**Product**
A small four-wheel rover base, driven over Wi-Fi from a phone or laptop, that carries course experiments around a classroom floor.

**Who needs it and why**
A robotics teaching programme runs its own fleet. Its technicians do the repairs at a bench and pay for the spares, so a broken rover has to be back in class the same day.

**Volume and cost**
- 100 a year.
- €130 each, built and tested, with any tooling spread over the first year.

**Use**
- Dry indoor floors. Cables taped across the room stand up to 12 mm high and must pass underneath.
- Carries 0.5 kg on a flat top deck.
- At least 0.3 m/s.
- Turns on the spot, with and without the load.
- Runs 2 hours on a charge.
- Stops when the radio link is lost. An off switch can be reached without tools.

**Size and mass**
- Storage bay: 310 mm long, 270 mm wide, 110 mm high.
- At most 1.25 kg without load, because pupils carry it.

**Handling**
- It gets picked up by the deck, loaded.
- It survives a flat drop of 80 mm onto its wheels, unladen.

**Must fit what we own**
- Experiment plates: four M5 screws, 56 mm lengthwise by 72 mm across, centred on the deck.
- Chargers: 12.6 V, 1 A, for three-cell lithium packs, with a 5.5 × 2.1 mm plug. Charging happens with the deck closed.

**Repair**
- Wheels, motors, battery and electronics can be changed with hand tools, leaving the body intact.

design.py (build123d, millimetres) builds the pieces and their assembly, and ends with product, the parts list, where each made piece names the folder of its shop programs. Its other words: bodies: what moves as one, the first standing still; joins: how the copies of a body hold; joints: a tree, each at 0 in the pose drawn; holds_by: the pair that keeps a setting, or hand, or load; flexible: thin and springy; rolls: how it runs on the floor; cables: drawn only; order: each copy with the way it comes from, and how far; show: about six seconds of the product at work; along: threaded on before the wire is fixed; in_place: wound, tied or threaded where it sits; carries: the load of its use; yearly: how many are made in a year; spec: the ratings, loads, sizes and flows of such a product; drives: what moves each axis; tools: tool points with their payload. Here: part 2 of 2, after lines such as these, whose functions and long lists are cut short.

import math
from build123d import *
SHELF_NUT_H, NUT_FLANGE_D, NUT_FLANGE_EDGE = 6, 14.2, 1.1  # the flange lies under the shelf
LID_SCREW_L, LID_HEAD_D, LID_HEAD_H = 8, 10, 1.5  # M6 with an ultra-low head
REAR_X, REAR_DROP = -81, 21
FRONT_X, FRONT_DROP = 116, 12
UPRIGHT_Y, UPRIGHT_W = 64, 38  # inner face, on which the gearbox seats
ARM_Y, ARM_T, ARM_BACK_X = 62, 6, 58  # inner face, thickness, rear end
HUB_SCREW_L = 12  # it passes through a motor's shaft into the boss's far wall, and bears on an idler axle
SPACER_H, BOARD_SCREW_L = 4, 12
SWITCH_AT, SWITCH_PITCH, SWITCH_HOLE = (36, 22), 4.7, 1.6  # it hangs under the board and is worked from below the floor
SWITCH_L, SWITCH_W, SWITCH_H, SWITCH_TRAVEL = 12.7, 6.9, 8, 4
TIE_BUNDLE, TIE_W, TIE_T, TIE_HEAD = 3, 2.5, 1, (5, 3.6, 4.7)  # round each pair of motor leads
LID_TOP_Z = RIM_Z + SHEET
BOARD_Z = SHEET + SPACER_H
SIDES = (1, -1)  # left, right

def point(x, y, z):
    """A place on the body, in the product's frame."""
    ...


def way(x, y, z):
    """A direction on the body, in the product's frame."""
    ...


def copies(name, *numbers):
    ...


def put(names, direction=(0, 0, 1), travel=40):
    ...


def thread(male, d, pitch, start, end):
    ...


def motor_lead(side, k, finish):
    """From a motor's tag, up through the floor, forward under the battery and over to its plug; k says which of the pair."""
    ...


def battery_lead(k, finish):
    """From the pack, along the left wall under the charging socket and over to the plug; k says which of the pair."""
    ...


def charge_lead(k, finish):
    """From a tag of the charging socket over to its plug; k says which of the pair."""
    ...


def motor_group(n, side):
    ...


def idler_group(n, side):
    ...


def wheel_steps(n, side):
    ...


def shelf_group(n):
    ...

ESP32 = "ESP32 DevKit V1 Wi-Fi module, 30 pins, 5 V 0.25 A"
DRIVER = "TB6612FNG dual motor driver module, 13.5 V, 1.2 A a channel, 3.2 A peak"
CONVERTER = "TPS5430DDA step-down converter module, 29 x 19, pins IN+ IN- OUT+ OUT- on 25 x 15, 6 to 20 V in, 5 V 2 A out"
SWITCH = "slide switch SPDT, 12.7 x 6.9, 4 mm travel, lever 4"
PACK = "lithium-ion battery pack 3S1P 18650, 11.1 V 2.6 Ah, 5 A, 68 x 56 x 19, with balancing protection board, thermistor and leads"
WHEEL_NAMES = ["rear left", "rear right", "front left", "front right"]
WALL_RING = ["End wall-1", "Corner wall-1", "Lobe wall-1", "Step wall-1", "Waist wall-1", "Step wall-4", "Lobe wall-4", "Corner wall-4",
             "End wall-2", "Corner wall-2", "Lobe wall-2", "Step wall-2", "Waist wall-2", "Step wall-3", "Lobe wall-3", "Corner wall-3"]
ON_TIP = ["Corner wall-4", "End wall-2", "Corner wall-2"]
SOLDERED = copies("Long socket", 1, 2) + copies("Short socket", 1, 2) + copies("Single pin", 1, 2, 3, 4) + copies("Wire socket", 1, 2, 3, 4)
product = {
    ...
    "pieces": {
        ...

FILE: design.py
        "Shelf nut": {"bought": "flange nut M6, smooth, class 8, zinc plated, DIN 6923", "material": "steel, class 8", "finish": "zinc steel", "grams": 3.8, "threads": [thread(False, 6, 1, [0, 0, 0], [0, 0, SHELF_NUT_H])]},
        "Lid screw": {"bought": f"ultra-low-head socket screw M6x{LID_SCREW_L}", "material": "steel", "finish": "zinc steel", "grams": 2.5, "threads": [thread(True, 6, 1, [0, 0, 0], [0, 0, -LID_SCREW_L])]},
        "Hub screw": {"bought": f"ISO7045 M3x{HUB_SCREW_L}"},
        "Board screw": {"bought": f"ISO7045 M3x{BOARD_SCREW_L}"},
        "Floor nut": {"bought": "ISO10511 M3"},
        "Cable tie": {"bought": f"black nylon cable tie, {TIE_W} wide, closed round {TIE_BUNDLE} mm", "material": "pa66", "finish": "black plastic", "grams": 0.1},
        "Board spacer": {"bought": f"round spacer M3 x {SPACER_H}, bore 3.2, outside 6, nylon", "material": "nylon", "finish": "white plastic", "grams": 0.1},
        "Long socket": {"bought": "socket strip 15-way, 2.54 pitch, 3 A", "material": "pbt", "finish": "black plastic", "grams": 1.1},
        "Short socket": {"bought": "socket strip 8-way, 2.54 pitch, 3 A", "material": "pbt", "finish": "black plastic", "grams": 0.6},
        "Single pin": {"bought": "pin header, male 1x1, 2.54 mm pitch", "material": "brass", "finish": "black plastic", "grams": 0.06},
        "Wire socket": {"bought": "JST XH socket B2B-XH-A, 2-way, 3 A", "material": "nylon", "finish": "white plastic", "grams": 0.3},
        "Wire plug": {"bought": "JST XH plug XHP-2, keyed, 3 A", "material": "nylon", "finish": "white plastic", "grams": 0.3},
        "Power switch": {"bought": SWITCH, "material": "zinc steel", "finish": "zinc steel", "grams": 1.5},
        "Switch lever": {"bought": SWITCH, "material": "pom", "finish": "black plastic", "grams": 0.3},
        "ESP32 module": {"bought": ESP32, "material": "FR4", "finish": "black plastic", "grams": 8},
        "ESP32 shield": {"bought": ESP32, "material": "steel", "finish": "nickel", "grams": 1.5},
        "Motor driver": {"bought": DRIVER, "material": "FR4", "finish": "#d02a20 plastic", "grams": 2.6},
        "Driver chip": {"bought": DRIVER, "material": "plastic", "finish": "black plastic", "grams": 0.3},
        "Converter": {"bought": CONVERTER, "material": "FR4", "finish": "#c8203a plastic", "grams": 2},
        "Converter parts": {"bought": CONVERTER, "material": "aluminium", "finish": "aluminium", "grams": 1.8},
        "Battery pack": {"bought": PACK, "material": "steel", "finish": "#2a62c8 plastic", "grams": 150},
        "Battery strap": {"bought": "cable tie 3.6 x 300, nylon, 180 N", "material": "pa66", "finish": "black plastic", "grams": 1, "flexible": True},
        "Charge socket": {"bought": "JACK 5.5x2.1"},
        "Socket nut": {"bought": "ISO4035 M8x1"},
    },
    "bodies": {
        "frame": ["Floor-1"],
        **{f"{WHEEL_NAMES[n - 1]} wheel": [f"{name}-{n}" for name in ("Hub", "Tyre", "Hub screw", "Motor shaft")] for n in (1, 2)},
        **{f"{WHEEL_NAMES[n + 1]} wheel": [f"{name}-{n + 2}" for name in ("Hub", "Tyre", "Hub screw")] + [f"{name}-{n}" for name in ("Idler axle", "Axle nut", "Bearing inner", "Tyre sleeve")] for n in (1, 2)},
        "switch lever": ["Switch lever-1"],
    },
    # "glue" is solvent cement between PVC pieces, epoxy round the shelf nuts, and contact adhesive under the battery pads.
    "joins": [
        ["Floor tip-1", "Floor-1", "glue"],
        *[[name, "Floor tip-1" if name in ON_TIP else "Floor-1", "glue"] for name in WALL_RING],
        *[[name, WALL_RING[k - 1], "glue"] for k, name in enumerate(WALL_RING)],
        *[[f"Shelf-{n}", f"{name}-{n}", "glue"] for n in range(1, 5) for name in ("Lobe wall", "Corner wall", "Nut pad", "Shelf nut")],
        *[[f"Shelf nut-{n}", f"Nut pad-{n}", "glue"] for n in range(1, 5)],
        *[[f"Lid tab-{n}", "Lid-1", "glue"] for n in range(1, 9)],
        *[[f"Upright-{n}", f"Motor foot-{n}", "glue"] for n in (1, 2)],
        *[[f"Gusset-{2 * n - k}", f"{name}-{n}", "glue"] for n in (1, 2) for k in (0, 1) for name in ("Motor foot", "Upright")],
        *[[f"Idler arm-{n}", f"Idler foot-{n}", "glue"] for n in (1, 2)],
        *[[f"Gusset-{2 * n + 4 - k}", f"{name}-{n}", "glue"] for n in (1, 2) for k in (0, 1) for name in ("Idler foot", "Idler arm")],
        *[[f"Bearing ring-{n + k}", f"Idler arm-{n}", "glue"] for n in (1, 2) for k in (0, 2)],
        *[[f"Bearing outer-{n}", f"Idler arm-{n}", "press"] for n in (1, 2)],
        *[[f"Tyre sleeve-{n}", f"Tyre-{n + 2}", "press"] for n in (1, 2)],  # shrunk on
        *[[name, "Carrier board-1", "solder"] for name in SOLDERED + ["Power switch-1"]],
        ["ESP32 shield-1", "ESP32 module-1", "solder"],
        ["Converter parts-1", "Converter-1", "solder"],
        *[["Converter-1", f"Single pin-{n}", "solder"] for n in range(1, 5)],
        *[[module, f"{socket}-{n}", "press"] for module, socket in (("ESP32 module-1", "Long socket"), ("Motor driver-1", "Short socket")) for n in (1, 2)],  # plugged into spring contacts
        *[[f"Wire plug-{n}", f"Wire socket-{n}", "press"] for n in (1, 2, 3, 4)],  # plugged, with a friction latch
        *[[f"Battery pad-{n}", "Floor-1", "glue"] for n in (1, 2)],
        *[[f"Battery strap-{n}", name, "tie"] for n in (1, 2) for name in ("Battery pack-1", "Floor-1")],
    ],
    "joints": [
        *[{"name": name, "type": "hinge", "on": "frame", "moves": f"{name} wheel", "at": point(REAR_X, side * UPRIGHT_Y, -REAR_DROP), "axis": [0, 1, 0]} for name, side in zip(WHEEL_NAMES[:2], SIDES)],
        *[{"name": name, "type": "hinge", "on": "frame", "moves": f"{name} wheel", "at": point(FRONT_X, side * (ARM_Y + ARM_T / 2), -FRONT_DROP), "axis": [0, 1, 0]} for name, side in zip(WHEEL_NAMES[2:], SIDES)],
        {"name": "power", "type": "slide", "on": "frame", "moves": "switch lever", "at": point(*SWITCH_AT, BOARD_Z - SWITCH_H), "axis": way(1, 0, 0), "range": [0, SWITCH_TRAVEL], "holds_by": ["Switch lever-1", "Power switch-1"]},
    ],
    "drives": [{"joint": WHEEL_NAMES[n - 1], "by": [f"Gearbox-{n}", f"Motor shaft-{n}"], "rated": 0.2, "peak": 0.6, "speed": 600} for n in (1, 2)],  # the peak is a stall on a full pack, which R2 and R3 hold to 1.2 A
    "rolls": {"along": [1, 0, 0], "wheels": [[name, tread] for name, tread in zip(WHEEL_NAMES, copies("Tyre", 1, 2) + copies("Tyre sleeve", 1, 2))]},
    "tools": [{"on": "Lid-1", "at": point(0, 0, LID_TOP_Z), "payload_kg": 0.5}],
    "carries": [{"on": ["Lid-1"], "newtons": 5}],
    # Rails
    #   11.1 V (12.6 V charged), 1.1 A rated, 2.9 A with both motors stalled and a servo running: pack > red and black leads, 0.33 mm2 (the most that an XH contact crimps) > J1 (3 A) > 2 A resettable fuse F1
    #     > switch SW1 (3 A) > Q1, a P-channel FET that blocks a reversed pack > driver's VM and converter
    #   5 V, 1 A of the converter's 2 A: ESP32's VIN (0.25 A), buzzer and the spare servo header J4 (0.7 A)
    #   3.3 V, 10 mA: the ESP32's regulator > driver's logic
    #   12.6 V, 1 A from a 3-cell lithium charger, centre plus: charging socket > red and black leads > J5 > blocking diode D1 > F1 > pack; it charges with the lid on and SW1 off
    # Loads
    #   right motor, 7.5 ohm, 0.47 A rated: TB6612FNG channel A (1.2 A, 3.2 A peak) > resettable fuse F3 > R3, 2.2 ohm 3 W > J3 > orange and black leads, 0.33 mm2
    #   left motor, the same: channel B > F2 > R2 > J2 > orange and black leads, 0.33 mm2
    #   Winding, resistor, fuse and bridge make 10.6 ohm, so a stall draws 1.19 A at most; F2 and F3 hold 0.5 A and cut a jammed motor off from 0.92 A.
    #   The firmware brakes a motor before it reverses it.
    #   There is no brake, encoder or stop button: SW1 cuts the drives, and R1 holds the driver in standby during reset.
    # The motor leads pass the floor before their contacts go into the plugs; a tie under each hole keeps a pull off the motor's tags.
    # The ESP32's USB socket faces the driver: it is programmed once before it is plugged in, and over Wi-Fi after that.
    "cables": [
        *[motor_lead(side, k, finish) for side in SIDES for k, finish in ((-1, "orange plastic"), (1, "black plastic"))],
        *[pair(k, finish) for pair in (battery_lead, charge_lead) for k, finish in ((1, "red plastic"), (-1, "black plastic"))],
    ],
    "order": [
        {"put": ["Floor-1"]},
        put("Floor tip-1", (-1, 0, 0), 20),
        put(WALL_RING[0::2]),
        put(WALL_RING[1::2]),
        # Each shelf goes into its corner and sets with the tray rim down on a flat plate, which keeps it flush.
        *[step for n in range(1, 5) for step in (shelf_group(n), put(f"@shelf {n}", travel=15))],
        put("Charge socket-1", (0, 1, 0), 20),
        put("Socket nut-1", (0, -1, 0), 15),
        *[step for n, side in enumerate(SIDES, 1) for step in (motor_group(n, side), put(f"@motor bracket {n}", (0, 0, -1)))],
        *[step for n, side in enumerate(SIDES, 1) for step in (idler_group(n, side), put(f"@idler bracket {n}", (0, 0, -1)))],
        put(copies("Bracket bolt", *range(1, 9)), (0, 0, -1), 50),
        put(copies("Bracket nut", *range(1, 9))),  # 0.5 N m at most, which keeps the PVC under 15 MPa; with a threadlocker for plastics
        {"put": copies("Cable tie", 1, 2), "in_place": "tied"},
        *[step for n, side in enumerate(SIDES * 2, 1) for step in wheel_steps(n, side)],
        {"group": "controller", "steps": [
            {"put": ["Carrier board-1"]},
            put(SOLDERED, travel=15),
            put(["Power switch-1", "Switch lever-1"], (0, 0, -1), 15),
            put(["Converter-1", "Converter parts-1"], travel=15)]},
        put(copies("Board spacer", 1, 2, 3, 4)),
        put("@controller"),
        put(copies("Board screw", 1, 2, 3, 4)),
        put(copies("Floor nut", 1, 2, 3, 4), (0, 0, -1), 20),
        put(["Motor driver-1", "Driver chip-1"], travel=25),
        put(["ESP32 module-1", "ESP32 shield-1"], travel=25),
        put(copies("Battery pad", 1, 2)),
        put("Battery pack-1"),
        {"put": copies("Battery strap", 1, 2), "in_place": "tied"},
        put(copies("Wire plug", 1, 2, 3, 4), travel=25),
        {"group": "lid", "steps": [{"put": ["Lid-1"]}, put(copies("Lid tab", *range(1, 9)), travel=10)]},
        put("@lid", travel=20),
        put(copies("Lid screw", 1, 2, 3, 4), travel=15),
    ],
    "show": [
        {"move": {"power": SWITCH_TRAVEL}, "seconds": 0.5},
        {"move": {"roll": 440}, "seconds": 2.5},
        {"move": {"roll": 0}, "seconds": 2.5},
    ],
    "spec": {
        "size": [274, 240, None],
        "grams": 1100,
        "volts": 11.1, "watts": 12, "run_hours": 2,
        "loads": [{"joint": name, "newton_metres": 0.6} for name in WHEEL_NAMES[:2]],
    },
}
